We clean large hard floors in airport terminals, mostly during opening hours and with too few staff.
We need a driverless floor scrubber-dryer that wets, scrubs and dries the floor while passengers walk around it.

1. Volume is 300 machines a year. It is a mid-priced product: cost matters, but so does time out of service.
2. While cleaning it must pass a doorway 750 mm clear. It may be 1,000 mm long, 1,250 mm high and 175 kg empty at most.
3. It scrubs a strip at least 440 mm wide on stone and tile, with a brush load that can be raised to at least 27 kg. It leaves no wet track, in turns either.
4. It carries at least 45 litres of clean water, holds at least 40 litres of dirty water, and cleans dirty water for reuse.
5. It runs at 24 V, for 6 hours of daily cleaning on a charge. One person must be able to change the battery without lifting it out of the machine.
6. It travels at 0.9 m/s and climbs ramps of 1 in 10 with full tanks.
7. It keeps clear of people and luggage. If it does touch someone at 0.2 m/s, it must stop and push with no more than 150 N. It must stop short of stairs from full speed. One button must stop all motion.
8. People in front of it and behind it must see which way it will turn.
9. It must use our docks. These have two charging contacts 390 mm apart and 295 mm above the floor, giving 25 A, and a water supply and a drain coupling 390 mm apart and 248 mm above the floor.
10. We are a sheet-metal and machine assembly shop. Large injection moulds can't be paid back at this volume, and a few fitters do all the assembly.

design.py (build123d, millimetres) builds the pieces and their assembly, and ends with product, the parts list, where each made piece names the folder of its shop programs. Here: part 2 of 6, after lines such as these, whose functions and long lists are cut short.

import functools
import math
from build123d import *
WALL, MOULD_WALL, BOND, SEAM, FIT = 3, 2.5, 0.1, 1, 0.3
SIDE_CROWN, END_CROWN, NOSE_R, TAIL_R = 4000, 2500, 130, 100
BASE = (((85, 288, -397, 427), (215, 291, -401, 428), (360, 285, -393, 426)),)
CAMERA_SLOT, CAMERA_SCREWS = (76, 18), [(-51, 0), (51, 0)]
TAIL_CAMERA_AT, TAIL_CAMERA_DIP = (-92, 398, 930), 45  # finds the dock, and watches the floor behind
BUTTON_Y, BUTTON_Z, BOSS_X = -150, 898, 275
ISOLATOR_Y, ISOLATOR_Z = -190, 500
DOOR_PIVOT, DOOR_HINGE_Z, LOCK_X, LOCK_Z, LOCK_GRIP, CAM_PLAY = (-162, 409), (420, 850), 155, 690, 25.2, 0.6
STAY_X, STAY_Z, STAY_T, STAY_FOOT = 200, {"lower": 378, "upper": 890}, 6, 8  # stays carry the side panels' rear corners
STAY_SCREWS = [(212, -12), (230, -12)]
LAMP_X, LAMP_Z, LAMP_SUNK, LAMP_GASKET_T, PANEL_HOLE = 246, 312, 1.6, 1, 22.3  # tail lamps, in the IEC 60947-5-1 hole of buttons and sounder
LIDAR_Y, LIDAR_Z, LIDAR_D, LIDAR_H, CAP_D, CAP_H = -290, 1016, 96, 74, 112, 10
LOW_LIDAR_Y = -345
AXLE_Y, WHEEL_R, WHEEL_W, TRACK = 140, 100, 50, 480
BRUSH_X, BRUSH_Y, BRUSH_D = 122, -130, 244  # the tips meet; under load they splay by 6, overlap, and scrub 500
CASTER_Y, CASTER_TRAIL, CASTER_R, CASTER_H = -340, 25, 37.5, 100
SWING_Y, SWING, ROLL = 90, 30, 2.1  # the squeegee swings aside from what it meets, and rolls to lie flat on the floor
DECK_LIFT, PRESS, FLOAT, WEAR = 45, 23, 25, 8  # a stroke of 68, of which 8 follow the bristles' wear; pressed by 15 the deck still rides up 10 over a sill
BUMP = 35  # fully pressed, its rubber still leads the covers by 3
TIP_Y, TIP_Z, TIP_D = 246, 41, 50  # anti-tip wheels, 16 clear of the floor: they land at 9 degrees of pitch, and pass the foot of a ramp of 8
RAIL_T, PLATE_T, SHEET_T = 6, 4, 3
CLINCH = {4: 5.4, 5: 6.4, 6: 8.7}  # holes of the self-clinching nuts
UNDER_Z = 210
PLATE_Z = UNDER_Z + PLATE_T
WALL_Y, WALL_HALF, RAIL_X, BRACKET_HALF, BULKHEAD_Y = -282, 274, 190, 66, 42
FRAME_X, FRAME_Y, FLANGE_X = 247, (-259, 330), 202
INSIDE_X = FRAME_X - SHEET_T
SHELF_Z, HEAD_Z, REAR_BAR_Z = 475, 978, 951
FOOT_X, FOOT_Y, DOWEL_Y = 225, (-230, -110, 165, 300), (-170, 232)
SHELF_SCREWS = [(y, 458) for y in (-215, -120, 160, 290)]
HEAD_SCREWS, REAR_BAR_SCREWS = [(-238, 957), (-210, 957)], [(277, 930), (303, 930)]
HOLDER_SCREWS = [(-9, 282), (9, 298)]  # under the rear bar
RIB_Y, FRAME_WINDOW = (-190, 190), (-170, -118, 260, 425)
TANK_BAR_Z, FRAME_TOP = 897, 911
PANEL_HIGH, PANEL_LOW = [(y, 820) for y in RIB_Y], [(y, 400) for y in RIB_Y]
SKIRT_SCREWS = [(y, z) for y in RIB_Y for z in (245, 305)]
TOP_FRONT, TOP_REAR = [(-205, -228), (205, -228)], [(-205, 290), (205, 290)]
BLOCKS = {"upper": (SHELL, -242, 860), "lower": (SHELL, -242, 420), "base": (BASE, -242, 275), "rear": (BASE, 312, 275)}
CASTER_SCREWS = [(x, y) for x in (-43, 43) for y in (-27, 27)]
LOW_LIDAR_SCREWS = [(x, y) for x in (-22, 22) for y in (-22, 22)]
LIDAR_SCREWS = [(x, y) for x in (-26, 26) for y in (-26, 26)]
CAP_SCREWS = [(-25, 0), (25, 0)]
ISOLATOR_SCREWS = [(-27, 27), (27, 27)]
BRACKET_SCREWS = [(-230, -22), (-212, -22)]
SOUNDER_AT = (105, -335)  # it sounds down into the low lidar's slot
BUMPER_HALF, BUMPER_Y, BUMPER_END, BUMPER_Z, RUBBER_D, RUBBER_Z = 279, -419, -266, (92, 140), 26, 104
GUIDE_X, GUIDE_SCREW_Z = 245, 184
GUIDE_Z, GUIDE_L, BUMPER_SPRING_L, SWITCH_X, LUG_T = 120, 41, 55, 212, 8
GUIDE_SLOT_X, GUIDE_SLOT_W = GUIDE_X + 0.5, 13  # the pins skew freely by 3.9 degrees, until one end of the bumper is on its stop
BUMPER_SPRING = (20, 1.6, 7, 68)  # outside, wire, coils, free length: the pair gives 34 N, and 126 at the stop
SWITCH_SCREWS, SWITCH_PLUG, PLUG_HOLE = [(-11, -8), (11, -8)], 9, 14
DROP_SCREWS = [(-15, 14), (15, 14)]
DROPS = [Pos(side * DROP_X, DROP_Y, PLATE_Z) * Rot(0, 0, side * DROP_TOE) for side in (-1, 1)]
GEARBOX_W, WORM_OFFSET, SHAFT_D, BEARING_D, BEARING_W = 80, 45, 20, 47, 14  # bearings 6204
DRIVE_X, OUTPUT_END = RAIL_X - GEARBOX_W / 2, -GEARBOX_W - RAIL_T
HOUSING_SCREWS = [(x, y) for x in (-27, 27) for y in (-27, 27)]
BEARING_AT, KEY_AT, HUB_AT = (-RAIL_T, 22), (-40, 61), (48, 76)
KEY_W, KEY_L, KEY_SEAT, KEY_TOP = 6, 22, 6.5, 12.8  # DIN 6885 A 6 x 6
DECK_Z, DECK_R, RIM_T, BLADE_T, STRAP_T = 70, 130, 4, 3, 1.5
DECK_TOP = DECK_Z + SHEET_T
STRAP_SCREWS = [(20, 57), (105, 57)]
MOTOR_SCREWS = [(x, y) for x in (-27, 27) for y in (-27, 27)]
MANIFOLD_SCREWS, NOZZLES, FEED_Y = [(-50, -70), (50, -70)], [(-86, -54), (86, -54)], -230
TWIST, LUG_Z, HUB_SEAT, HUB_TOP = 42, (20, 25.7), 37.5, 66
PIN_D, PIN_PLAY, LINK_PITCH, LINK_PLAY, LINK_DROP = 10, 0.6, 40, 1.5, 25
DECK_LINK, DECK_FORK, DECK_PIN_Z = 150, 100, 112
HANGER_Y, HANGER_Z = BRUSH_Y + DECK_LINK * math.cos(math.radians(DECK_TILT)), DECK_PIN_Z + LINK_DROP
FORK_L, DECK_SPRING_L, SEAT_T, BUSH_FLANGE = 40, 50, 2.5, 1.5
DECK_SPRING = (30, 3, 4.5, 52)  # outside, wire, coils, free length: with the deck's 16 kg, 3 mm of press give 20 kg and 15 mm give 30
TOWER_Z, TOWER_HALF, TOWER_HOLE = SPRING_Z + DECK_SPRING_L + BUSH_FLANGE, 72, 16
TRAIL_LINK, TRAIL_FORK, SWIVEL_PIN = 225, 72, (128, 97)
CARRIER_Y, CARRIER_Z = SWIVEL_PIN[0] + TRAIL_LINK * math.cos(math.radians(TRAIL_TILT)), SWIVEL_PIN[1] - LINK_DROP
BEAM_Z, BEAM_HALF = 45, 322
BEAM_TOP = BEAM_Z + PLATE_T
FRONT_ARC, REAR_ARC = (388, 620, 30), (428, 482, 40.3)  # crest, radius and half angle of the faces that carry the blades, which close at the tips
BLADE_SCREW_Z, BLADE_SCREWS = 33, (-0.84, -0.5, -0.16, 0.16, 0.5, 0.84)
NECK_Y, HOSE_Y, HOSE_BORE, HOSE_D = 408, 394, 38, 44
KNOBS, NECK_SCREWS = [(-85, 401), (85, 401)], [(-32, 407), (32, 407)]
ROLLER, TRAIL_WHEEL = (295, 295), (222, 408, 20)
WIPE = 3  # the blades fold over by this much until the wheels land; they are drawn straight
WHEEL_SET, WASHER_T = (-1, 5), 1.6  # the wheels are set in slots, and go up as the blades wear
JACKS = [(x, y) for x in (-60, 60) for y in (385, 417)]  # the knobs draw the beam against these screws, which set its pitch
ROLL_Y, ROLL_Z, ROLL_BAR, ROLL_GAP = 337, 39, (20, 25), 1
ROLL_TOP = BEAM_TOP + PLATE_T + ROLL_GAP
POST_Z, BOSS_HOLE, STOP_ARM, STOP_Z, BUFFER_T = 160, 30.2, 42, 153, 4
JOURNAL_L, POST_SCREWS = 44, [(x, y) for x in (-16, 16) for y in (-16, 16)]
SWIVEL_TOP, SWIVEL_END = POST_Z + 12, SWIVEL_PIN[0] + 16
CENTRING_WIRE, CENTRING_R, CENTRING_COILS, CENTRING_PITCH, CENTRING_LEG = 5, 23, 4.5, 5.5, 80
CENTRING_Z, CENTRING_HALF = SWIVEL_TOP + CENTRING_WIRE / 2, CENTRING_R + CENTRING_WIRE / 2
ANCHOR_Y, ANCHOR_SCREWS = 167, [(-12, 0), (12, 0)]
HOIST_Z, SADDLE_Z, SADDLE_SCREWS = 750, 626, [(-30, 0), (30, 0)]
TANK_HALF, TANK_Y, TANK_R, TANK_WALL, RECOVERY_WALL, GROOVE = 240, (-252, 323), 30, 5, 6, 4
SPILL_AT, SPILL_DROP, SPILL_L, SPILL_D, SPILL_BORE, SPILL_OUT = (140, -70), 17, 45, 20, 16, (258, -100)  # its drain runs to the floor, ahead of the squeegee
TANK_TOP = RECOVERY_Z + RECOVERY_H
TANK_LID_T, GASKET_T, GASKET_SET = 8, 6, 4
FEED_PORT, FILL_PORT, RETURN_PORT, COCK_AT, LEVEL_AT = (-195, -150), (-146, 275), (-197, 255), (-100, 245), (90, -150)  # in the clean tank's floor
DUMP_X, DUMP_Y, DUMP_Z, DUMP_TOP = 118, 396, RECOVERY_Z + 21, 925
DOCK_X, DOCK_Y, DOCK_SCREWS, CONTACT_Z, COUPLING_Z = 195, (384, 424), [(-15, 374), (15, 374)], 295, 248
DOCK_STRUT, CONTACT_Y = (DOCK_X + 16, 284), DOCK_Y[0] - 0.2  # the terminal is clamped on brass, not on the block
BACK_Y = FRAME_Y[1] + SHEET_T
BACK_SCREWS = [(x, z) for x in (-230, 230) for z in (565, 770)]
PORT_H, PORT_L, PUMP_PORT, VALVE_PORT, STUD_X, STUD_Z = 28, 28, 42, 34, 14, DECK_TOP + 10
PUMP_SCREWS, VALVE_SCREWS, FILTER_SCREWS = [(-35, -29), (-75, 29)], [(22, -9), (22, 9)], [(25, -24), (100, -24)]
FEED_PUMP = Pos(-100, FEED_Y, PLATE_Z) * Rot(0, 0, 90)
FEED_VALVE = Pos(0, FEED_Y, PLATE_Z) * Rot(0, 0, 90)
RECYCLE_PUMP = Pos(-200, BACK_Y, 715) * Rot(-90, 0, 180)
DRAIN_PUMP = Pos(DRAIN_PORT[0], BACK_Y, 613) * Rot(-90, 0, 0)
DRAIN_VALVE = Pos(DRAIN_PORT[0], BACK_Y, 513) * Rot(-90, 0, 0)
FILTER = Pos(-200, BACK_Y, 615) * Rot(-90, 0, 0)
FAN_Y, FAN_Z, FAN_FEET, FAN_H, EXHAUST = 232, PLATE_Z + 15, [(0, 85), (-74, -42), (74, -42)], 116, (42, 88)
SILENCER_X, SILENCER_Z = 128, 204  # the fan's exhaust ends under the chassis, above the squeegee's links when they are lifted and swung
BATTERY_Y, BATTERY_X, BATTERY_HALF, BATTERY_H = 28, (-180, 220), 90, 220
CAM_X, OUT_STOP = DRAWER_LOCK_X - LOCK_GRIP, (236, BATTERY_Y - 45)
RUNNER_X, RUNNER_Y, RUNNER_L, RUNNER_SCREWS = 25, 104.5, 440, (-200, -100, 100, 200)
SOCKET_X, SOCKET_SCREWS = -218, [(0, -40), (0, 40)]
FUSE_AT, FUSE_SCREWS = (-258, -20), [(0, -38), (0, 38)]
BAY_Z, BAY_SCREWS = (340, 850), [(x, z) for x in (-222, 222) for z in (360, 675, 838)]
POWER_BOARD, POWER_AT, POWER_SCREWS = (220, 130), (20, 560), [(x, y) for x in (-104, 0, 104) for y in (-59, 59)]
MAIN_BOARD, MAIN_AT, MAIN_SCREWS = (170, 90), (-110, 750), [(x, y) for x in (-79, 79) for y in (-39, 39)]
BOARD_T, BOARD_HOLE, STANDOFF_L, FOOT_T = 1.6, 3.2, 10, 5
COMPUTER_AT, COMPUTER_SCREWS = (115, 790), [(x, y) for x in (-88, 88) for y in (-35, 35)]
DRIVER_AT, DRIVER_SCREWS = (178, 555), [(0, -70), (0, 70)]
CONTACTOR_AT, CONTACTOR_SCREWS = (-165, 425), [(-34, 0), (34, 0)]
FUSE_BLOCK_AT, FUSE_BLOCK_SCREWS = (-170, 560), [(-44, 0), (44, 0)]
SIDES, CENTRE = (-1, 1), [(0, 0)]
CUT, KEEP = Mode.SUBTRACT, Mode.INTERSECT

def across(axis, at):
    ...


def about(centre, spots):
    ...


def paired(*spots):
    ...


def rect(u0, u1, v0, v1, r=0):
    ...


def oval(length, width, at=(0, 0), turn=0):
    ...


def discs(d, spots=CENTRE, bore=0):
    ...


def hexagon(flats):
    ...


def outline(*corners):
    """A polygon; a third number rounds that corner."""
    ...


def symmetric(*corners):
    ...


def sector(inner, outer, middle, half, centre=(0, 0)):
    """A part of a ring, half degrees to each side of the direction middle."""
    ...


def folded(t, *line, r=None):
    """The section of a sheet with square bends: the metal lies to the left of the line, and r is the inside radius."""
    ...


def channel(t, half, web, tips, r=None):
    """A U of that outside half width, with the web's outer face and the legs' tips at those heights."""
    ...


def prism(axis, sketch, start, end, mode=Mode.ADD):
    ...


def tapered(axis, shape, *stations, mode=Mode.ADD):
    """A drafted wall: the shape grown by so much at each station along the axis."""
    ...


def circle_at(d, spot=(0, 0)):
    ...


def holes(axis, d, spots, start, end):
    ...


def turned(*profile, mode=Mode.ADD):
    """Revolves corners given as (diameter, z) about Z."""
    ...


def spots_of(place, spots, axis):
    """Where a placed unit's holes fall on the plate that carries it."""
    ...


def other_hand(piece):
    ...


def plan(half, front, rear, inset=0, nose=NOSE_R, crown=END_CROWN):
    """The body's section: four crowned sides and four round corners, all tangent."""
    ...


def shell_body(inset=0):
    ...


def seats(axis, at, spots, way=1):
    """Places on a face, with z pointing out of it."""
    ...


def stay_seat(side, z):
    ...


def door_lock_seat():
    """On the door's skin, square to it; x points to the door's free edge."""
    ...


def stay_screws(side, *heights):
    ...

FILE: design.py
def corner_stay(side, z, base):
    """An arm from the frame's rear flange to a side panel's corner, with a hole for a threaded insert."""
    (inner, dz), (outer, _) = STAY_SCREWS
    edge = (inner - 8, base), (outer + 8, base), (outer + 8, base + STAY_FOOT), (STAY_X + 9, 425), (STAY_X - 12, 425), (STAY_X - 12, 400), (inner - 8, base + STAY_FOOT)
    prism("Z", outline(*((side * x, y) for x, y in edge)), z - STAY_T / 2, z + STAY_T / 2)
    prism("Y", rect(side * (inner - 8), side * (outer + 8), z + dz - 8, z), base, base + STAY_FOOT)
    with Locations(stay_seat(side, z)):
        Cylinder(7, 32)
    add(shell_body(WALL), mode=KEEP)
    holes("Y", 5.5, stay_screws(side, z), base, base + STAY_FOOT)
    with Locations(stay_seat(side, z)):
        Cylinder(3, 26, mode=CUT)


def make_corner_stay(which, side):
    with BuildPart() as part:
        corner_stay(side, STAY_Z[which], FRAME_Y[1])
    return part.part


def make_door_keeper():
    """A stay that is screwed to the frame through the pump plate. The door shuts on its lip, and the lock's cam runs up a ramp behind it."""
    face = CAM_PLAY - LOCK_GRIP
    with BuildPart() as blank:
        prism("X", symmetric((11, face), (18, face + 2.5), (18, 5)), 31, 53)
    with BuildPart() as part:
        with Locations(door_lock_seat() * Pos(26, 0, -6)):
            Box(18, 30, 10)
        add(shell_body(WALL + 0.8), mode=KEEP)
        add(door_lock_seat() * blank.part)
        corner_stay(1, LOCK_Z, BACK_Y)
        with Locations(door_lock_seat() * Pos(0, 0, face)):  # room for the cam
            Cylinder(43, PLATE_T + 3, align=(Align.CENTER, Align.CENTER, Align.MAX), mode=CUT)
    return part.part


def make_door_bracket():
    x, y = DOOR_PIVOT
    with BuildPart() as part:
        prism("X", folded(PLATE_T, (y + 10, 0), (FRAME_Y[1], 0), (FRAME_Y[1], -32)), -240, x + 10)
        prism("Z", outline((-240, 325), (-FLANGE_X, 325), (-FLANGE_X, 350, 4), (x + 6.5, 362, 8), (x + 6.5, y + 6.5, 6), (x - 6.5, y + 6.5, 6), (x - 6.5, 382, 4), (-240, 366, 8)), -40, 5, KEEP)
        holes("Z", 5, [DOOR_PIVOT], -PLATE_T, 0)
        holes("Y", 5.5, BRACKET_SCREWS, 325, 340)
    return part.part


def make_turret_mount():
    with BuildPart() as part:
        h = LIDAR_Z - HEAD_Z
        turned((50, 0), (LIDAR_D - 1, 0), (LIDAR_D, 0.5), (LIDAR_D, h - 1), (LIDAR_D - 2, h), (50, h))
        holes("Z", 4.5, LIDAR_SCREWS, 0, h)
    return part.part


def make_turret_seal():
    """Bonded under the top cover, it hugs the turret and keeps drips off the boards."""
    return make_ring(LIDAR_D + 12, LIDAR_D - 3, GASKET_T)


def make_turret_cap():
    with BuildPart() as part:
        turned((0, 0), (LIDAR_D, 0), (CAP_D, 5), (CAP_D, 8), (76, CAP_H), (0, CAP_H))
        with Locations(seats("Z", CAP_H, CAP_SCREWS)):
            CounterSinkHole(2.25, 4.5, counter_sink_angle=90)
    return part.part


# ---- Chassis weldment
def make_chassis_plate():
    with BuildPart() as part:
        prism("Z", plan(*BASE[0][1][1:], 8), UNDER_Z, PLATE_Z)
        openings = [
            rect(-58, 58, -197, -55, 16),  # deck lift
            symmetric((165, 460), (165, 310, 15), (85, 310, 15), (40, FRAME_Y[1] + 2, 15)),  # suction hose and rope, over the whole swing
            rect(72, 165, FEED_Y - 16, FEED_Y + 16, 12),  # feed hose
            *(oval(30, 16, (side * (SWITCH_X + 2), -268)) for side in SIDES),  # bumper switches' leads
            *(Pos(0, 0, -PLATE_Z) * place * rect(-8, 8, -38, -10, 4) for place in DROPS),  # drop sensors' beams
            rect(CAM_X - PLATE_T - 1.5, CAM_X + CAM_PLAY, BATTERY_Y - 32, BATTERY_Y + 32, 1),  # drawer's cam
            discs(46, [(SILENCER_X, FAN_Y + EXHAUST[0])]),
            discs(28, [COCK_AT]),
            *(oval(94, 88, (side * BRUSH_X, BRUSH_Y - 1), 90) for side in SIDES),
            discs(84, paired((DRIVE_X, AXLE_Y + WORM_OFFSET))),
            discs(24, [(0, LOW_LIDAR_Y)]),
            discs(16.4, [(0, SWING_Y)]),
            discs(5.5, about((0, SWING_Y), POST_SCREWS) + about((0, ANCHOR_Y), ANCHOR_SCREWS)),
            discs(PANEL_HOLE, [SOUNDER_AT]),
            discs(SPILL_D + 1, [SPILL_OUT]),
            discs(3.4, about((0, LOW_LIDAR_Y), LOW_LIDAR_SCREWS)),
            discs(CLINCH[6], paired(*((FOOT_X, y) for y in FOOT_Y)) + about((0, FAN_Y), FAN_FEET)),
            discs(CLINCH[5], paired(*about((DOCK_X, 0), DOCK_SCREWS)) + about((SOCKET_X, BATTERY_Y), SOCKET_SCREWS)),
            discs(4, [(RUNNER_X + x, BATTERY_Y + side * RUNNER_Y) for x in RUNNER_SCREWS for side in SIDES] + about(FUSE_AT, FUSE_SCREWS)),
            discs(4, spots_of(FEED_PUMP, PUMP_SCREWS, "Z") + spots_of(FEED_VALVE, VALVE_SCREWS, "Z")),
            discs(3, [spot for place in DROPS for spot in spots_of(place, DROP_SCREWS, "Z")]),
            discs(6, [(FOOT_X, y) for y in DOWEL_Y]),
            discs(10, [OUT_STOP]),
        ]
        for opening in openings:
            prism("Z", opening, UNDER_Z, PLATE_Z, CUT)
    return part.part


def make_front_wall():
    with BuildPart() as part:
        prism("Z", channel(PLATE_T, WALL_HALF, WALL_Y, WALL_Y + 40), CASTER_H, UNDER_Z)
        for d, spots in ((9, [(GUIDE_SLOT_X, GUIDE_SCREW_Z)]), (PLUG_HOLE, [(SWITCH_X, GUIDE_Z + SWITCH_PLUG)]), (3, about((SWITCH_X, GUIDE_Z), SWITCH_SCREWS))):
            holes("Y", d, paired(*spots), WALL_Y, WALL_Y + PLATE_T)
        for spot in paired((GUIDE_SLOT_X, GUIDE_Z)):
            prism("Y", oval(GUIDE_SLOT_W + 2, 12.5, spot), WALL_Y, WALL_Y + PLATE_T, CUT)
    return part.part


def make_chassis_rail():
    with BuildPart() as part:
        front = WALL_Y + PLATE_T
        heel = (TIP_Y - 10, TIP_Z - 15, 12), (TIP_Y + 15, TIP_Z - 15, 12), (TIP_Y + 15, TIP_Z + 18, 12), (AXLE_Y + 85, 120, 30)
        prism("X", outline((front, UNDER_Z), (front, 160), (AXLE_Y - 145, 160, 30), (AXLE_Y - 112, 48, 12), (AXLE_Y + 50, 48, 20), *heel, (AXLE_Y + 85, 175, 20), (310, 190), (310, UNDER_Z)), 0, RAIL_T)
        holes("X", 10.2, [(TIP_Y, TIP_Z)], 0, RAIL_T)
        holes("X", 60.3, [(AXLE_Y, WHEEL_R)], 0, RAIL_T)
        holes("X", 9, about((AXLE_Y, WHEEL_R), HOUSING_SCREWS), 0, RAIL_T)
    return part.part


def make_bulkhead():
    """Ties the rails, so that the overhung wheels can't splay them."""
    with BuildPart() as part:
        prism("Y", symmetric((120, 135, 30), (RAIL_X - 16, 55, 6), (RAIL_X, 55), (RAIL_X, UNDER_Z)), BULKHEAD_Y, BULKHEAD_Y + PLATE_T)
    return part.part


def make_chassis_rib():
    """Backs the caster's bracket, and carries a leg of the actuator's tower."""
    front = WALL_Y + PLATE_T
    with BuildPart() as part:
        prism("X", outline((front, UNDER_Z), (front, CASTER_H + 4), (front + 8, CASTER_H + 4), (front + 8, 126, 8), (front + 33, 160, 20), (-10, 185, 8), (-10, UNDER_Z)), 0, PLATE_T)
    return part.part


def make_swing_stop():
    with BuildPart() as part:
        prism("Y", outline((0, UNDER_Z), (0, STOP_Z), (20, STOP_Z, 10), (102, UNDER_Z - 12, 4), (102, UNDER_Z)), -RAIL_T / 2, RAIL_T / 2)
    return part.part


def make_caster_bracket():
    with BuildPart() as part:
        prism("Y", channel(PLATE_T, BRACKET_HALF, CASTER_H, CASTER_H + 34), CASTER_Y - 38, WALL_Y)
        holes("Z", CLINCH[6], about((0, CASTER_Y), CASTER_SCREWS), CASTER_H, CASTER_H + PLATE_T)
    return part.part


def link_fork(width, web, tips, y0, y1):
    """A U that carries the pins of two parallel links; the lower pin is the X axis."""
    prism("Y", channel(PLATE_T, width / 2, web, tips), y0, y1)
    prism("X", outline((y0, web), (y1, web), (y1, tips, 8), (y0, tips, 8)), -width, width, KEEP)
    holes("X", PIN_D, [(0, 0), (0, LINK_PITCH)], -width, width)


def make_link_hanger():
    with BuildPart() as part:
        link_fork(DECK_FORK, UNDER_Z - HANGER_Z, -13, -14, 22)
    return part.part


def make_actuator_tower():
    with BuildPart() as part:
        prism("Y", channel(RAIL_T, TOWER_HALF, TOWER_Z + RAIL_T, PLATE_Z), BRUSH_Y - 30, BRUSH_Y + 30)
        holes("Z", TOWER_HOLE, [(0, BRUSH_Y)], TOWER_Z, TOWER_Z + RAIL_T)
    return part.part


def make_swing_post():
    with BuildPart() as part:
        top = PLATE_Z - POST_Z
        turned((0, 0), (18.4, 0), (19.94, 0.8), (19.94, JOURNAL_L), (60, JOURNAL_L), (60, top - PLATE_T), (16, top - PLATE_T), (16, top - 1), (15, top - 0.5), (0, top - 0.5))
        tapped_end(8, 0, 1)
        holes("Z", 5, POST_SCREWS, JOURNAL_L, top)
    return part.part


def tapped_end(d, z, way):
    """A tapped hole in a shaft's end: 20 of thread in 26 of drilling."""
    turned((0, z), (d, z), (d, z + way * 20), (0.85 * d, z + way * 20), (0.85 * d, z + way * 26), (0, z + way * 28), mode=CUT)


# ---- Upper frame
def frame_window(grow=0):
    front, rear, low, high = FRAME_WINDOW
    return rect(front - grow, rear + grow, low - grow, high + grow, 15 + grow)


def side_frame(side):
    front, rear = FRAME_Y
    legs = ((front + 10, BATTERY_Y - 116), (BATTERY_Y + 116, rear - 10))
    with BuildPart() as part:
        prism("Z", folded(SHEET_T, (FLANGE_X, front), (FRAME_X, front), (FRAME_X, rear), (FLANGE_X, rear)), PLATE_Z + 22, FRAME_TOP)
        prism("X", outline((legs[0][0], 870), (legs[0][0], HEAD_Z - 8, 4), (-195, HEAD_Z - 8, 4), (-100, FRAME_TOP), (235, FRAME_TOP), (262, REAR_BAR_Z - 8, 4), (legs[1][1], REAR_BAR_Z - 8, 4), (legs[1][1], 870)), INSIDE_X, FRAME_X)
        for y0, y1 in legs:
            prism("Y", folded(SHEET_T, (FOOT_X - 14, PLATE_Z), (FRAME_X, PLATE_Z), (FRAME_X, PLATE_Z + 30)), y0, y1)
        cuts = [
            rect(legs[0][1], legs[1][0], 150, 446, 6),  # battery
            rect(-140, 150, 500, 820, 30),
            frame_window(),
            discs(PANEL_HOLE, [(BUTTON_Y, BUTTON_Z)]),
            discs(6.6, SHELF_SCREWS),
            discs(5.5, HEAD_SCREWS + REAR_BAR_SCREWS),
            *(oval(13.5, 5.5, (y, TANK_BAR_Z), 90) for y in RIB_Y),  # the bars are set down on the tanks as they come
            discs(CLINCH[5], PANEL_HIGH + PANEL_LOW + SKIRT_SCREWS + [block[1:] for block in BLOCKS.values()]),
        ]
        for cut in cuts + [discs(CLINCH[4], about((ISOLATOR_Y, ISOLATOR_Z), ISOLATOR_SCREWS))] * (side < 0):
            prism("X", cut, INSIDE_X, FRAME_X, CUT)
        holes("Z", 6.6, [(FOOT_X, y) for y in FOOT_Y], PLATE_Z, PLATE_Z + SHEET_T)
        if side > 0:  # a notch for the spill hose; a hole and a slot for the dowels
            prism("X", oval(74, SPILL_D + 8, (spill_elbow().position.Y - 2, FRAME_TOP), 90), INSIDE_X, FRAME_X, CUT)
            prism("Z", discs(6.2, [(FOOT_X, DOWEL_Y[0])]) + oval(9, 6.2, (FOOT_X, DOWEL_Y[1]), 90), PLATE_Z, PLATE_Z + SHEET_T, CUT)
        holes("Y", CLINCH[5], BAY_SCREWS, front, front + SHEET_T)
        holes("Y", CLINCH[5], stay_screws(1, *STAY_Z.values(), *[LOCK_Z] * (side > 0)), rear - SHEET_T, rear)
        holes("Y", CLINCH[5], BACK_SCREWS + [(-x, z + dz) for z in DOOR_HINGE_Z for x, dz in BRACKET_SCREWS if side < 0], rear - SHEET_T, rear)
        holes("Y", CLINCH[6], [DOCK_STRUT], rear - SHEET_T, rear)
        for spots, y in ((unit_screws(), front), (pump_screws(), rear - SHEET_T)):  # notches clear the plates' nuts
            for x, z in (spot for spot in spots if side * spot[0] > FLANGE_X - 6):
                prism("Y", rect(FLANGE_X - 20, side * x + 7, z - 6, z + 6, 2), y, y + SHEET_T, CUT)
    return part.part


def make_right_frame():
    return side_frame(1)


def make_left_frame():
    return other_hand(side_frame(-1))


def make_edge_strip():
    """Lines the window through which the contactor's feed passes the left frame."""
    lip, pinch = 1.5, 0.1
    with BuildPart() as part:
        prism("X", frame_window(6) - frame_window(-2), -FRAME_X - lip, lip - INSIDE_X)
        prism("X", frame_window(7) - frame_window(), pinch - FRAME_X, -INSIDE_X - pinch, CUT)
    return part.part


def make_shelf():
    front, rear = FRAME_Y[0] + 4, FRAME_Y[1] - 4
    with BuildPart() as part:
        prism("Y", channel(SHEET_T, INSIDE_X, SHELF_Z, SHELF_Z - 27), front + 10, rear - 10)
        prism("X", folded(SHEET_T, (rear, SHELF_Z - 27), (rear, SHELF_Z), (front, SHELF_Z), (front, SHELF_Z - 27)), 10 - INSIDE_X, INSIDE_X - 10)
        fittings = [discs(36, [FEED_PORT, LEVEL_AT, (0, BRUSH_Y)]), discs(46, [FILL_PORT, COCK_AT]), oval(60, 30, (RETURN_PORT[0], RETURN_PORT[1] + 10), 90)]
        for cut in fittings + [discs(12, paired(*((FOOT_X, y) for y in FOOT_Y)))]:  # a long driver passes to the feet's screws
            prism("Z", cut, SHELF_Z - SHEET_T, SHELF_Z, CUT)
        holes("X", CLINCH[6], SHELF_SCREWS, -FRAME_X, FRAME_X)
    return part.part


def make_head_plate():
    with BuildPart() as part:
        prism("Y", channel(PLATE_T, INSIDE_X, HEAD_Z, HEAD_Z - 31), -249, -199)
        prism("Z", symmetric((120, -240), (120, -249), (42, LIDAR_Y - 50, 20)), HEAD_Z - PLATE_T, HEAD_Z)
        for d, spots in ((40, [(0, LIDAR_Y)]), (4.5, about((0, LIDAR_Y), LIDAR_SCREWS)), (CLINCH[5], TOP_FRONT)):
            holes("Z", d, spots, HEAD_Z - PLATE_T, HEAD_Z)
        holes("X", CLINCH[5], HEAD_SCREWS, -FRAME_X, FRAME_X)
    return part.part


def holder_screws(*columns):
    return [spot for x in columns for spot in about((x, 0), HOLDER_SCREWS)]


def make_rear_bar():
    with BuildPart() as part:
        prism("Y", channel(SHEET_T, INSIDE_X, REAR_BAR_Z, REAR_BAR_Z - 31), 265, 315)
        holes("Z", CLINCH[5], TOP_REAR, REAR_BAR_Z - SHEET_T, REAR_BAR_Z)
        holes("Z", CLINCH[4], holder_screws(TAIL_CAMERA_AT[0], DUMP_X), REAR_BAR_Z - SHEET_T, REAR_BAR_Z)
        holes("X", CLINCH[5], REAR_BAR_SCREWS, -FRAME_X, FRAME_X)
    return part.part


def tail_camera():
    return Pos(*TAIL_CAMERA_AT) * Rot(0, 0, 180) * Rot(TAIL_CAMERA_DIP, 0, 0)


def make_camera_holder():
    """Hangs under the rear bar, and carries the tail camera behind its window in the door."""
    x, top = TAIL_CAMERA_AT[0], REAR_BAR_Z - SHEET_T
    with BuildPart() as cradle:
        prism("Y", rect(-57, 57, -21, 13, 5), -10, 0)
        prism("Y", oval(CAMERA_SLOT[0] + 2 * FIT, CAMERA_SLOT[1] + 2 * FIT), -10, 0, CUT)
        holes("Y", 2.3, CAMERA_SCREWS, -10, 0)
        prism("Y", rect(-20, 20, -21, -14), 0, 50)
    with BuildPart() as part:
        add(tail_camera() * cradle.part)
        split(bisect_by=across("Z", top), keep=Keep.BOTTOM)
        prism("Z", rect(x - 20, x + 20, 272, 358), top - FOOT_T, top)
        prism("X", outline((276, top - FOOT_T), (373, top - 20), (356, top - FOOT_T)), x - 2, x + 2)
        holes("Z", 4.5, holder_screws(x), top - FOOT_T, top)
    return part.part


def make_hose_holder():
    """Hangs under the rear bar; the dump hose is pulled out of its open ring."""
    top, low, cuff = REAR_BAR_Z - SHEET_T, DUMP_TOP - 20, HOSE_D - 2
    with BuildPart() as part:
        prism("Z", rect(DUMP_X - 15, DUMP_X + 15, 272, 315, 4), top - FOOT_T, top)
        prism("X", outline((280, top - FOOT_T), (DUMP_Y - 22, low), (DUMP_Y - 22, low + 14), (315, top), (280, top)), DUMP_X - 3, DUMP_X + 3)
        prism("Z", sector(cuff / 2, cuff / 2 + 3, -90, 120, (DUMP_X, DUMP_Y)), low, low + 14)
        holes("Z", 4.5, holder_screws(DUMP_X), top - FOOT_T, top)
    return part.part


def make_tank_bar():
    with BuildPart() as part:
        prism("Y", channel(SHEET_T, INSIDE_X, TANK_TOP - GROOVE, TANK_BAR_Z + 9), -14, 14)
        holes("X", CLINCH[5], [(0, TANK_BAR_Z)], -FRAME_X, FRAME_X)
    return part.part


def pump_screws():
    units = ((RECYCLE_PUMP, PUMP_SCREWS), (DRAIN_PUMP, PUMP_SCREWS), (DRAIN_VALVE, VALVE_SCREWS), (FILTER, FILTER_SCREWS))
    return [s for place, spots in units for s in spots_of(place, spots, "Y")] + about((0, SADDLE_Z), SADDLE_SCREWS)


def make_pump_plate():
    top = HOIST_Z + FORK_L + SHEET_T
    with BuildPart() as part:
        prism("Y", rect(-240, 240, SHELF_Z + 10, top - 11, 6), FRAME_Y[1], BACK_Y)
        prism("X", folded(SHEET_T, (CARRIER_Y + 17, top), (FRAME_Y[1], top), (FRAME_Y[1], top - 20)), -45, 45)
        holes("Z", 11, [(0, CARRIER_Y)], top - SHEET_T, top)
        for cut in (discs(56, [(DUMP_X, DUMP_Z)]), discs(5.5, BACK_SCREWS + stay_screws(1, LOCK_Z)), discs(CLINCH[4], pump_screws())):
            prism("Y", cut, FRAME_Y[1], BACK_Y, CUT)
    return part.part


def board_screws():
    return about(POWER_AT, POWER_SCREWS) + about(MAIN_AT, MAIN_SCREWS)


def unit_screws():
    return about(COMPUTER_AT, COMPUTER_SCREWS) + about(DRIVER_AT, DRIVER_SCREWS) + about(CONTACTOR_AT, CONTACTOR_SCREWS) + about(FUSE_BLOCK_AT, FUSE_BLOCK_SCREWS)


def make_electronics_tray():
    with BuildPart() as part:
        prism("Z", channel(SHEET_T, 243, FRAME_Y[0], FRAME_Y[0] - 36), *BAY_Z)
        for d, spots in ((5.5, BAY_SCREWS), (4.2, board_screws()), (CLINCH[4], unit_screws())):
            holes("Y", d, spots, FRAME_Y[0] - SHEET_T, FRAME_Y[0])
        prism("Y", rect(30, 212, 365, 435, 15), FRAME_Y[0] - SHEET_T, FRAME_Y[0], CUT)  # looms to the rear
    return part.part


# ---- Bumper
def make_bumper_band():
    with BuildPart() as part:
        prism("Z", channel(SHEET_T, BUMPER_HALF, BUMPER_Y, BUMPER_END, NOSE_R - SHEET_T), BUMPER_Z[0], BUMPER_Z[1] - SHEET_T)
    return part.part


def make_bumper_plate():
    with BuildPart() as part:
        prism("Z", symmetric((BUMPER_HALF, BUMPER_Y, NOSE_R), (BUMPER_HALF, BUMPER_END)), BUMPER_Z[1] - SHEET_T, BUMPER_Z[1])
        split(bisect_by=across("Y", WALL_Y - BUMP), keep=Keep.TOP)
    return part.part


def make_bumper_lug():
    """Takes the guide pin and its spring."""
    with BuildPart() as part:
        prism("Y", symmetric((14, -14, 4), (14, BUMPER_Z[1] - SHEET_T - GUIDE_Z)), -LUG_T / 2, LUG_T / 2)
        holes("Y", 8, CENTRE, -LUG_T / 2, LUG_T / 2)
    return part.part


def make_bumper_rubber():
    out = 8
    with BuildPart() as part:
        with BuildLine() as path:
            x, y, end = BUMPER_HALF + out, BUMPER_Y - out, BUMPER_END
            FilletPolyline((-x, end, RUBBER_Z), (-x, y, RUBBER_Z), (x, y, RUBBER_Z), (x, end, RUBBER_Z), radius=NOSE_R + out)
        sweep(across("Y", end) * discs(RUBBER_D, [(-x, RUBBER_Z)]), path.wire())
        fillet([edge for end_face in part.faces().filter_by(GeomType.PLANE) for edge in end_face.edges()], 10)
        prism("Z", symmetric((BUMPER_HALF, BUMPER_Y, NOSE_R), (BUMPER_HALF, end + 10)), 0, UNDER_Z, CUT)
    return part.part


def make_bumper_spring():
    return make_ring(BUMPER_SPRING[0], BUMPER_SPRING[0] - 2 * BUMPER_SPRING[1], BUMPER_SPRING_L)


def guide_slot():
    """Wider than its pin, so that the bumper can skew when it is struck at a corner."""
    return rect(-GUIDE_SLOT_W / 2, GUIDE_SLOT_W / 2, -5.1, 5.1, 4.5)

def make_bumper_guide():
    screw = [(0, GUIDE_SCREW_Z - GUIDE_Z)]
    with BuildPart() as part:
        prism("Z", rect(-13, 13, -14, UNDER_Z - GUIDE_Z - 8), 0, GUIDE_L)
        prism("Z", guide_slot(), 0, GUIDE_L, CUT)
        holes("Z", 6.8, screw, 0, GUIDE_L)
        holes("Z", 8, screw, GUIDE_L - 20, GUIDE_L)
    return part.part


# ---- Wheel drives; z runs outward from the rail's outer face
def make_bearing_housing():
    with BuildPart() as part:
        shoulder, end, bore = BEARING_AT[1] + BEARING_W, 0.2 - RAIL_T, BEARING_D - 0.02  # seat N7
        turned((bore + 1, end), (59, end), (60, end + 0.5), (60, 0), (94, 0), (94, 9.5), (93, 10), (60, 10), (60, 45), (58, 46), (36, 46), (35, 45.5), (35, shoulder), (bore, shoulder), (bore, end + 0.5))
        holes("Z", 9, HOUSING_SCREWS, 0, 10)
    return part.part


def key_seat(z):
    prism("X", oval(KEY_L, KEY_W, (0, z), 90), KEY_SEAT, SHAFT_D, CUT)


def keyed_bore(start, end, play=0):
    holes("Z", SHAFT_D + play, CENTRE, start, end)
    prism("Z", rect(0, KEY_TOP, -(KEY_W + play) / 2, (KEY_W + play) / 2), start, end, CUT)


def make_wheel_shaft():
    slip, seat, end = SHAFT_D - 0.04, SHAFT_D + 0.01, HUB_AT[1] - 1  # seats k5
    (inner, outer), start = BEARING_AT, OUTPUT_END + 1
    with BuildPart() as part:
        turned((0, start), (18, start), (slip, start + 1), (slip, inner - 1), (seat, inner), (seat, inner + BEARING_W), (25, inner + BEARING_W), (25, outer), (seat, outer), (seat, outer + BEARING_W), (slip, outer + BEARING_W + 1), (slip, end - 1), (18, end), (0, end))
        tapped_end(8, start, 1)
        tapped_end(8, end, -1)
        for z in KEY_AT:
            key_seat(z)
    return part.part


def make_ring(d, bore, length):
    with BuildPart() as part:
        prism("Z", discs(d, bore=bore), 0, length)
    return part.part


def make_bearing_spacer():
    return make_ring(BEARING_D - 0.2, 40, BEARING_AT[1] - BEARING_AT[0] - BEARING_W)


def make_seal_sleeve():
    with BuildPart() as part:
        length = HUB_AT[0] - BEARING_AT[1] - BEARING_W
        turned((SHAFT_D + 0.05, 0), (24, 0), (25, 1.5), (25, length), (SHAFT_D + 0.05, length))
    return part.part


def make_key():
    with BuildPart() as part:
        prism("X", oval(KEY_L, KEY_W, turn=90), KEY_SEAT, KEY_SEAT + KEY_W)
    return part.part


def tread():
    inner = TRACK / 2 - WHEEL_W / 2 - RAIL_X - RAIL_T
    return inner, inner + WHEEL_W


def make_wheel():
    a, b = tread()
    with BuildPart() as part:
        turned((0, HUB_AT[0]), (44, HUB_AT[0]), (44, 54), (156, 54, 4), (158, a), (168, a), (168, b), (158, b), (156, 62, 4), (46, 62, 4), (42, HUB_AT[1]), (0, HUB_AT[1]))
        with PolarLocations(52, 6):
            Cylinder(13, 200, mode=CUT)
        keyed_bore(*HUB_AT)
    return part.part


def make_tyre():
    a, b = tread()
    with BuildPart() as part:
        turned((168, a), (2 * WHEEL_R, a, 8), (2 * WHEEL_R, b, 8), (168, b))
    return part.part


def make_drive_gearmotor():
    """Reducer on the axle, with motor, brake and encoder standing above its input."""
    half, worm = GEARBOX_W / 2, [(0, WORM_OFFSET)]
    with BuildPart() as part:
        prism("X", rect(-46, 46, -46, 46, 16), -half, half)
        for d, z0, z1 in ((60, -38, 62), (78, 62, 72), (74, 72, 168), (78, 168, 202), (62, 202, 222)):
            prism("Z", discs(d, worm), z0, z1)
        prism("Z", rect(-4, 4, WORM_OFFSET + 32, WORM_OFFSET + 36), 202, 240)  # brake release
        holes("X", 36, CENTRE, -half, half)
        for side in SIDES:
            holes("X", 8, HOUSING_SCREWS, side * half, side * (half - 16))
    return part.part


def make_drive_output():
    with BuildPart() as part:
        prism("Z", discs(35.9), OUTPUT_END + 2, BEARING_AT[0] - 2)
        prism("Z", discs(28), OUTPUT_END, BEARING_AT[0])
        keyed_bore(OUTPUT_END, BEARING_AT[0])
    return part.part


def make_tip_wheel():
    return roller(TIP_D, 12.2)


def make_caster_plate():
    with BuildPart() as part:
        prism("Z", rect(-53, 53, -37, 37, 8), CASTER_H - 4, CASTER_H)
        prism("Z", discs(62), CASTER_H - 12, CASTER_H - 4)
        holes("Z", 6.6, CASTER_SCREWS, 0, CASTER_H)
        holes("Z", 30.1, CENTRE, 0, CASTER_H - 2)
    return part.part


def make_caster_fork():
    with BuildPart() as part:
        prism("Y", channel(3, 31, CASTER_H - 12.1, 20), -30, 45)
        prism("X", outline((-30, 90), (-30, 74), (CASTER_TRAIL - 8, 26, 8), (CASTER_TRAIL + 14, 26, 8), (32, 90)), -40, 40, KEEP)
        prism("Z", discs(30), CASTER_H - 13, CASTER_H - 2.1)
        prism("X", discs(10, [(CASTER_TRAIL, CASTER_R)]), -31, 31)
        for side in SIDES:
            prism("X", Pos(CASTER_TRAIL, CASTER_R) * hexagon(13), side * 31, side * 36)
    return part.part


def make_caster_wheels():
    with BuildPart() as part:
        d = 2 * CASTER_R
        turned((10.1, -27.8), (22, -27.8), (24, -26), (d, -26, 8), (d, -1.5, 8), (24, -1.5), (24, 1.5), (d, 1.5, 8), (d, 26, 8), (24, 26), (22, 27.8), (10.1, 27.8))
    return part.part


# ---- Brush deck; its origin is on the floor, between the brushes
def make_deck_plate():
    with BuildPart() as part:
        prism("Z", oval(2 * (BRUSH_X + DECK_R), 2 * DECK_R), DECK_Z, DECK_TOP)
        for d, spots in ((50.3, paired((BRUSH_X, 0))), (6.6, paired(*about((BRUSH_X, 0), MOTOR_SCREWS))), (11, NOZZLES), (3, MANIFOLD_SCREWS)):
            holes("Z", d, spots, DECK_Z, DECK_TOP)
    return part.part


def deck_band(r, t, z0, z1, hole):
    """Half of a band round the deck, r outside."""
    with BuildPart() as part:
        prism("Z", sector(r - t, r, 0, 90, (BRUSH_X, 0)), z0, z1)
        for side in SIDES:
            prism("Z", rect(0.5, BRUSH_X, side * (r - t), side * r), z0, z1)
        holes("Y", hole, STRAP_SCREWS, -2 * r, 2 * r)
    return part.part


def make_deck_rim():
    return deck_band(DECK_R, RIM_T, 46, DECK_Z, 4)


def make_splash_skirt():
    """Its slots let it be moved up as the bristles wear; the rim covers them from behind."""
    with BuildPart() as part:
        add(deck_band(DECK_R + BLADE_T, BLADE_T, 4, 68, 4))
        for x, z in STRAP_SCREWS:
            prism("Y", oval(WEAR + 4.5, 4.5, (x, z - WEAR / 2), 90), -2 * DECK_R, 2 * DECK_R, CUT)
    return part.part


def make_skirt_strap():
    return deck_band(DECK_R + BLADE_T + STRAP_T, STRAP_T, 48, 66, 4.5)


def make_deck_fork():
    with BuildPart() as part:
        link_fork(DECK_FORK, DECK_TOP - DECK_PIN_Z, LINK_PITCH + 14, -22, 22)
    return part.part


def make_manifold():
    (x, y), z, inlet = NOZZLES[1], STUD_Z, FEED_Y - BRUSH_Y
    with BuildPart() as part:
        prism("Z", oval(2 * x + 16, 16, (0, y)), DECK_TOP, z + 6)
        prism("Z", rect(-8, 8, inlet - 8, y, 3), DECK_TOP, z + 6)
        prism("Z", rect(-58, 58, y - 23, y, 6), DECK_TOP, DECK_TOP + 4)
        prism("Z", discs(10, NOZZLES), DECK_Z - 10, DECK_TOP)
        prism("Z", rect(-8, STUD_X, inlet - 10, inlet + 10, 2), DECK_TOP, z + 10)
        holes("X", 6, [(y, z)], -x - 3, x + 3)
        holes("Y", 5.5, [(0, z)], inlet - 3, y)
        holes("X", 9, [(inlet, z)], -4, STUD_X)  # tapped M10 x 1 after printing
        holes("Z", 5, NOZZLES, DECK_Z - 10, z)
        holes("Z", 3.4, MANIFOLD_SCREWS, DECK_TOP, z)
    return part.part


def make_brush_gearmotor():
    with BuildPart() as part:
        turned((20.1, DECK_Z), (50, DECK_Z), (50, DECK_TOP), (92, DECK_TOP), (92, 132), (80, 138), (80, 232), (76, 234), (76, 255, 6), (0, 255), (0, 110), (20.1, 110))
        holes("Z", 6, MOTOR_SCREWS, DECK_TOP, DECK_TOP + 14)
    return part.part


def make_brush_shaft():
    with BuildPart() as part:
        turned((8, 38), (19, 38), (SHAFT_D, 38.5), (SHAFT_D, HUB_TOP), (28, HUB_TOP), (28, DECK_Z - 0.5), (SHAFT_D, DECK_Z - 0.5), (SHAFT_D, 109.9), (0, 109.9), (0, 58), (8, 58))
        key_seat(53)
    return part.part


def brush_hub_blank():
    (low, high), bore = LUG_Z, SHAFT_D + 0.04
    with BuildPart() as part:
        turned((32, low), (79, low), (80, low + 0.5), (80, high), (60, high), (60, 44), (108, 44), (108, 49), (44, 54), (42, HUB_TOP), (bore + 1, HUB_TOP), (bore, HUB_TOP - 0.5), (bore, HUB_SEAT), (32, HUB_SEAT))
    return part.part


def hub_lugs():
    with BuildSketch() as sketch:
        Circle(30.1)
        for turn in (0, 120, 240):
            add(sector(28, 39.8, turn, 11.8))
        fillet([v for v in sketch.vertices() if math.hypot(v.X, v.Y) < 31], 1.6)
    return sketch.sketch


def make_brush_hub():
    with BuildPart() as part:
        add(brush_hub_blank())
        prism("Z", discs(90) - hub_lugs(), *LUG_Z, CUT)
        keyed_bore(HUB_SEAT, HUB_TOP, 0.04)
    return part.part


def make_brush_disc():
    """The hub's lugs pass three slots and turn to a stop, either way round; on the way they lift a rounded detent by 0.6 on its tongue, with 1.3 N m."""
    under, tongue, detent_r = 26, 2.5, 4
    with BuildPart() as part:
        turned((60.6, under), (BRUSH_D - 6, under), (BRUSH_D - 6, 36), (156, 40), (152, 44), (148, 44), (144, 34), (116, 34), (112, 44), (62.6, 44), (60.6, 43))
        for turn in (0, 120, 240):
            with Locations([Rot(0, 0, turn + side * (TWIST - 16)) * Pos(36.5, 0, LUG_Z[1] - 0.6 + detent_r) * Rot(0, 90, 0) for side in SIDES]):
                Cylinder(detent_r, 7)
            prism("Z", sector(25, 41, turn, 14), 20, 50, CUT)
            prism("Z", sector(25, 42.5, turn, TWIST + 6), under + tongue, 50, CUT)
            prism("Z", sector(41, 42.5, turn, TWIST + 6), 20, 50, CUT)
            prism("Z", sector(31, 42, turn + 60, 6), 20, under)
        with PolarLocations(65, 6):
            Cylinder(6, 100, mode=CUT)
    return part.part


def make_bristles():
    with BuildPart() as part:
        turned((148, 0), (BRUSH_D, 0), (BRUSH_D - 8, 26), (152, 26))
        with PolarLocations(100, 30):
            Box(60, 3, 44, mode=CUT)
    return part.part


def link_half(fork):
    return fork / 2 - PLATE_T - LINK_PLAY


def link(length, fork):
    half = link_half(fork)
    with BuildPart() as part:
        prism("Y", channel(SHEET_T, half, 19, 0), 30, length - 30)
        for side in SIDES:
            prism("X", oval(length + 21, 21, (length / 2, 0)), side * half, side * (half - SHEET_T))
        holes("X", 12, [(0, 0), (length, 0)], -half, half)
    return part.part


def make_deck_link():
    return link(DECK_LINK, DECK_FORK)


def make_squeegee_link():
    return link(TRAIL_LINK, TRAIL_FORK)


def pin(grip):
    """A headed pin with a groove for a DIN 6799 8 clip."""
    d, groove = PIN_D - 0.06, -grip - PIN_PLAY
    with BuildPart() as part:
        turned((0, 3), (14, 3), (15, 2.5), (15, 0), (d, 0), (d, groove), (8, groove), (8, groove - 1.05), (d, groove - 1.05), (d, -grip - 3.7), (d - 1.6, -grip - 4.5), (0, -grip - 4.5))
    return part.part


def make_deck_pin():
    return pin(DECK_FORK)


def make_squeegee_pin():
    return pin(TRAIL_FORK)


def make_clevis_pin():
    return pin(20)


def make_deck_spacer():
    return make_ring(14, 10.2, link_half(DECK_FORK) - SHEET_T - 10.5)


def make_rope_spool():
    half = link_half(TRAIL_FORK) - SHEET_T - 0.5
    with BuildPart() as part:
        turned((10.2, -half), (20, -half), (20, -2), (15, -2), (15, 2), (20, 2), (20, half), (10.2, half))
    return part.part


def make_flanged_bush(bore, d, flange, flange_t, length):
    with BuildPart() as part:
        turned((bore, flange_t), (flange, flange_t), (flange, 0), (d, 0), (d, -length), (bore, -length))
    return part.part


def make_deck_spring():
    return make_ring(DECK_SPRING[0], DECK_SPRING[0] - 2 * DECK_SPRING[1], DECK_SPRING_L)


def make_plunger_bush():
    """Guides the plunger and ends its travel; the spring keeps it up against the tower."""
    nose, seat = FLOAT - DECK_SPRING_L - BUSH_FLANGE, TOWER_HOLE + 0.08
    with BuildPart() as part:
        turned((12.2, nose), (21, nose), (22, nose + 0.5), (22, -BUSH_FLANGE), (31, -BUSH_FLANGE), (31, 0), (seat, 0), (seat, RAIL_T - 1), (seat - 1, RAIL_T - 0.5), (12.2, RAIL_T - 0.5))
    return part.part


def make_actuator(stroke):
    end = -stroke - 83
    with BuildPart() as part:
        prism("X", oval(40, 18, (0, -11), 90), -4.9, 4.9)
        prism("Z", oval(74, 36, (0, -19), 90), -47, -15)
        prism("Z", discs(35), end, -47)
        prism("Z", discs(34, [(0, -38)]), -105, -47)
        holes("Z", 20.1, CENTRE, end, -35)
        holes("X", PIN_D, CENTRE, -5, 5)
    return part.part


def make_actuator_rod(stroke):
    with BuildPart() as part:
        turned((0, -10), (17, -10), (20, -8.5), (20, stroke + 55), (0, stroke + 55))
        holes("X", PIN_D, CENTRE, -10, 10)
    return part.part


def make_clevis():
    with BuildPart() as part:  # DIN 71752 G 10 x 20
        prism("Z", rect(-10, 10, -10, 10, 1), -12, 26)
        prism("Z", discs(18), 26, FORK_L)
        prism("Z", rect(-5, 5, -10, 10), -12, 20, CUT)
        holes("X", PIN_D, CENTRE, -10, 10)
        holes("Z", 10, CENTRE, 20, FORK_L)
    return part.part


# ---- Squeegee
def make_swivel_fork():
    y = SWING_Y - SWIVEL_PIN[0]
    with BuildPart() as part:
        prism("Y", channel(PLATE_T, TRAIL_FORK / 2, SWIVEL_TOP - SWIVEL_PIN[1], -14), y - 26, SWIVEL_END - SWIVEL_PIN[0])
        holes("X", PIN_D, [(0, 0), (0, LINK_PITCH)], -TRAIL_FORK, TRAIL_FORK)
        holes("Z", BOSS_HOLE, [(0, y)], 50, 100)
    return part.part


def make_swivel_boss():
    with BuildPart() as part:
        turned((23, 0), (29, 0), (30, 0.5), (30, 10.5), (36, 10.5), (36, 40.3), (35, 40.8), (23, 40.8))
    return part.part


def spring_tip(side):
    return side * CENTRING_R, CENTRING_LEG, CENTRING_COILS * CENTRING_PITCH * (side > 0)


def make_centring_spring():
    """Both legs press outward on the spring fork and on the anchor, so a swing either way winds it up."""
    with BuildPart() as part:
        with BuildLine() as path:
            Helix(CENTRING_PITCH, CENTRING_PITCH / 2, CENTRING_R)
        half_turn = sweep(Plane.XZ * discs(CENTRING_WIRE, [(CENTRING_R, 0)]), path.wire(), is_frenet=True, mode=Mode.PRIVATE)
        with Locations([Pos(0, 0, k * CENTRING_PITCH / 2) * Rot(0, 0, 180 * (k + 1)) for k in range(round(2 * CENTRING_COILS))]):
            add(half_turn)
        for x, y, z in map(spring_tip, SIDES):
            prism("Y", discs(CENTRING_WIRE, [(x, z)]), 0, y)
    return part.part


def make_spring_fork():
    """Welded across the swivel fork's end; its prongs take the centring spring's legs along."""
    with BuildPart() as part:
        prism("Y", rect(-TRAIL_FORK / 2, TRAIL_FORK / 2, POST_Z, UNDER_Z - 5, 2), 0, PLATE_T)
        prism("Y", rect(-CENTRING_HALF, CENTRING_HALF, SWIVEL_TOP, UNDER_Z, 2), 0, PLATE_T, CUT)
    return part.part


def make_spring_anchor():
    with BuildPart() as part:
        prism("Y", channel(PLATE_T, CENTRING_HALF + PLATE_T, UNDER_Z, SWIVEL_TOP - 2), -10, 10)
        holes("Z", 5, ANCHOR_SCREWS, UNDER_Z - PLATE_T, UNDER_Z)
    return part.part


def make_carrier_fork():
    with BuildPart() as part:
        link_fork(TRAIL_FORK, ROLL_TOP - CARRIER_Z, LINK_PITCH + 14, -14, 14)
    return part.part


def make_roll_block():
    """Welded under the carrier fork; the squeegee rolls about its bore, the X axis."""
    (w, h), half, top = ROLL_BAR, link_half(TRAIL_FORK), ROLL_TOP - ROLL_Z
    with BuildPart() as part:
        prism("X", rect(-w / 2, w / 2, top - h, top), -half, half)
        holes("X", 12, CENTRE, -half, half)
    return part.part


def make_roll_cradle():
    with BuildPart() as part:
        prism("Y", channel(PLATE_T, TRAIL_FORK / 2, -18, BEAM_TOP - ROLL_Z), -15, 15)
        holes("X", PIN_D, CENTRE, -TRAIL_FORK, TRAIL_FORK)
    return part.part


def make_carrier_plate():
    (x, y), top, window = KNOBS[1], BEAM_TOP + PLATE_T, TRAIL_FORK / 2 - PLATE_T
    with BuildPart() as part:
        prism("Z", symmetric((30, ROLL_Y - 44, 10), (x + 18, y - 24, 10), (x + 18, y + 24, 8), (48, y + 24, 6), (44, ROLL_Y + 44, 8)), BEAM_TOP, top)
        for cut in (discs(9, KNOBS), discs(5, JACKS), rect(-12, 12, ROLL_Y - window, ROLL_Y + window, 2)):
            prism("Z", cut, BEAM_TOP, top, CUT)
    return part.part


def make_squeegee_beam():
    x, y, _ = TRAIL_WHEEL
    with BuildPart() as part:
        with BuildSketch(Plane.XY.offset(BEAM_Z)) as shape:
            for (crest, r, _), margin, mode in ((REAR_ARC, 8, Mode.ADD), (FRONT_ARC, -8, CUT)):
                with Locations((0, crest - r)):
                    Circle(r + margin, mode=mode)
            Rectangle(2 * BEAM_HALF, 1000, mode=KEEP)
            with Locations(paired((x - 4, y - 14))):
                Rectangle(28, 56)
            with Locations(paired((BEAM_HALF - 20, ROLLER[1] + 1))):
                Rectangle(40, 34)
            fillet(shape.vertices(), 5)
        extrude(amount=PLATE_T)
        for d, spots in ((32, [(0, NECK_Y)]), (9, KNOBS), (6, paired(ROLLER)), (4, NECK_SCREWS)):
            holes("Z", d, spots, BEAM_Z, BEAM_TOP)
    return part.part


def blade_seats(arc, offset):
    crest, r, half = arc
    return [Pos(0, crest - r, BLADE_SCREW_Z) * Rot(0, 0, k * half) * Pos(0, r + offset, 0) * Rot(-math.copysign(90, offset), 0, 0) for k in BLADE_SCREWS]


def curved_strip(arc, inner, outer, z0, z1, hole):
    crest, r, half = arc
    prism("Z", sector(r + inner, r + outer, 90, half, (0, crest - r)), z0, z1)
    with Locations(blade_seats(arc, 0)):
        Cylinder(hole / 2, 20, mode=CUT)


def make_front_rib():
    with BuildPart() as part:
        curved_strip(FRONT_ARC, 0, RIM_T, 20, BEAM_Z, 4)
    return part.part


def make_rear_rib():
    with BuildPart() as part:
        curved_strip(REAR_ARC, -RIM_T, 0, 20, BEAM_Z, 4)
    return part.part


def make_front_blade():
    crest, r, _ = FRONT_ARC
    with BuildPart() as part:
        curved_strip(FRONT_ARC, -BLADE_T, 0, 0, BEAM_Z - 2, 4.5)
        with Locations((0, crest - r)), PolarLocations(r, 7, 66, 56):  # notches let the water in
            Box(20, 6, 16, mode=CUT)
    return part.part


def make_rear_blade():
    with BuildPart() as part:
        curved_strip(REAR_ARC, 0, BLADE_T, 0, BEAM_Z - 2, 4.5)
    return part.part


def make_front_strap():
    with BuildPart() as part:
        curved_strip(FRONT_ARC, -BLADE_T - STRAP_T, -BLADE_T, 23, BEAM_Z - 2, 4.5)
    return part.part


def make_rear_strap():
    with BuildPart() as part:
        curved_strip(REAR_ARC, BLADE_T, BLADE_T + STRAP_T, 23, BEAM_Z - 2, 4.5)
    return part.part


def bead(spot, z):
    """The ridge on a spigot over which a hose's cuff is stretched."""
    tapered("Z", circle_at(HOSE_BORE, spot), (z - 3, -0.1), (z, 0.6), (z + 3, -0.1))


def make_hose_neck():
    stations = ((NECK_Y, BEAM_TOP), (NECK_Y, BEAM_TOP + 5), (HOSE_Y, 82), (HOSE_Y, 105))
    with BuildPart() as part:
        prism("Z", rect(-40, 40, NECK_Y - 22, NECK_Y + 22, 12), BEAM_TOP, BEAM_TOP + 5)
        bead((0, HOSE_Y), 98)
        for d, mode in ((HOSE_BORE, Mode.ADD), (32, CUT)):
            loft([Pos(0, y, z) * discs(d) for y, z in stations], ruled=True, mode=mode)
        holes("Z", 4.5, NECK_SCREWS, BEAM_TOP, BEAM_TOP + 5)
    return part.part


def make_wheel_lug():
    with BuildPart() as part:
        top, (low, high) = BEAM_Z - TRAIL_WHEEL[2], WHEEL_SET
        prism("X", symmetric((11, -9, 8), (11, top)), -PLATE_T / 2, PLATE_T / 2)
        prism("X", oval(high - low + 6.4, 6.4, (0, (low + high) / 2), 90), -PLATE_T, PLATE_T, CUT)
    return part.part


def roller(d, bore=8.2):
    with BuildPart() as part:
        turned((bore, 0), (d - 3, 0), (d, 1.5), (d, 14.1), (d - 3, 15.6), (bore, 15.6))
    return part.part


def make_end_roller():
    return roller(60)


def make_support_wheel():
    return roller(2 * (TRAIL_WHEEL[2] - WIPE))


def make_star_knob():
    with BuildPart() as part:
        turned((0, -15), (8, -15), (8, 0), (18, 0), (18, 12), (40, 15), (40, 26, 3), (0, 26))
        with Locations((0, 0, 20)), PolarLocations(23, 6):
            Cylinder(7, 20, mode=CUT)
    return part.part


def make_swing_buffer():
    half = RAIL_T / 2
    with BuildPart() as part:
        prism("Z", rect(-BUFFER_T, 12, -half - 3, half + 3, 2) - rect(0, 12, -half, half), STOP_Z, STOP_Z + 25)
    return part.part


def make_fan_mount():
    length = FAN_Z - PLATE_Z
    with BuildPart() as part:
        turned((0, -10), (6, -10), (6, 0), (20, 0), (20, length, 1), (0, length))
        holes("Z", 6, CENTRE, length - 7, length)
    return part.part
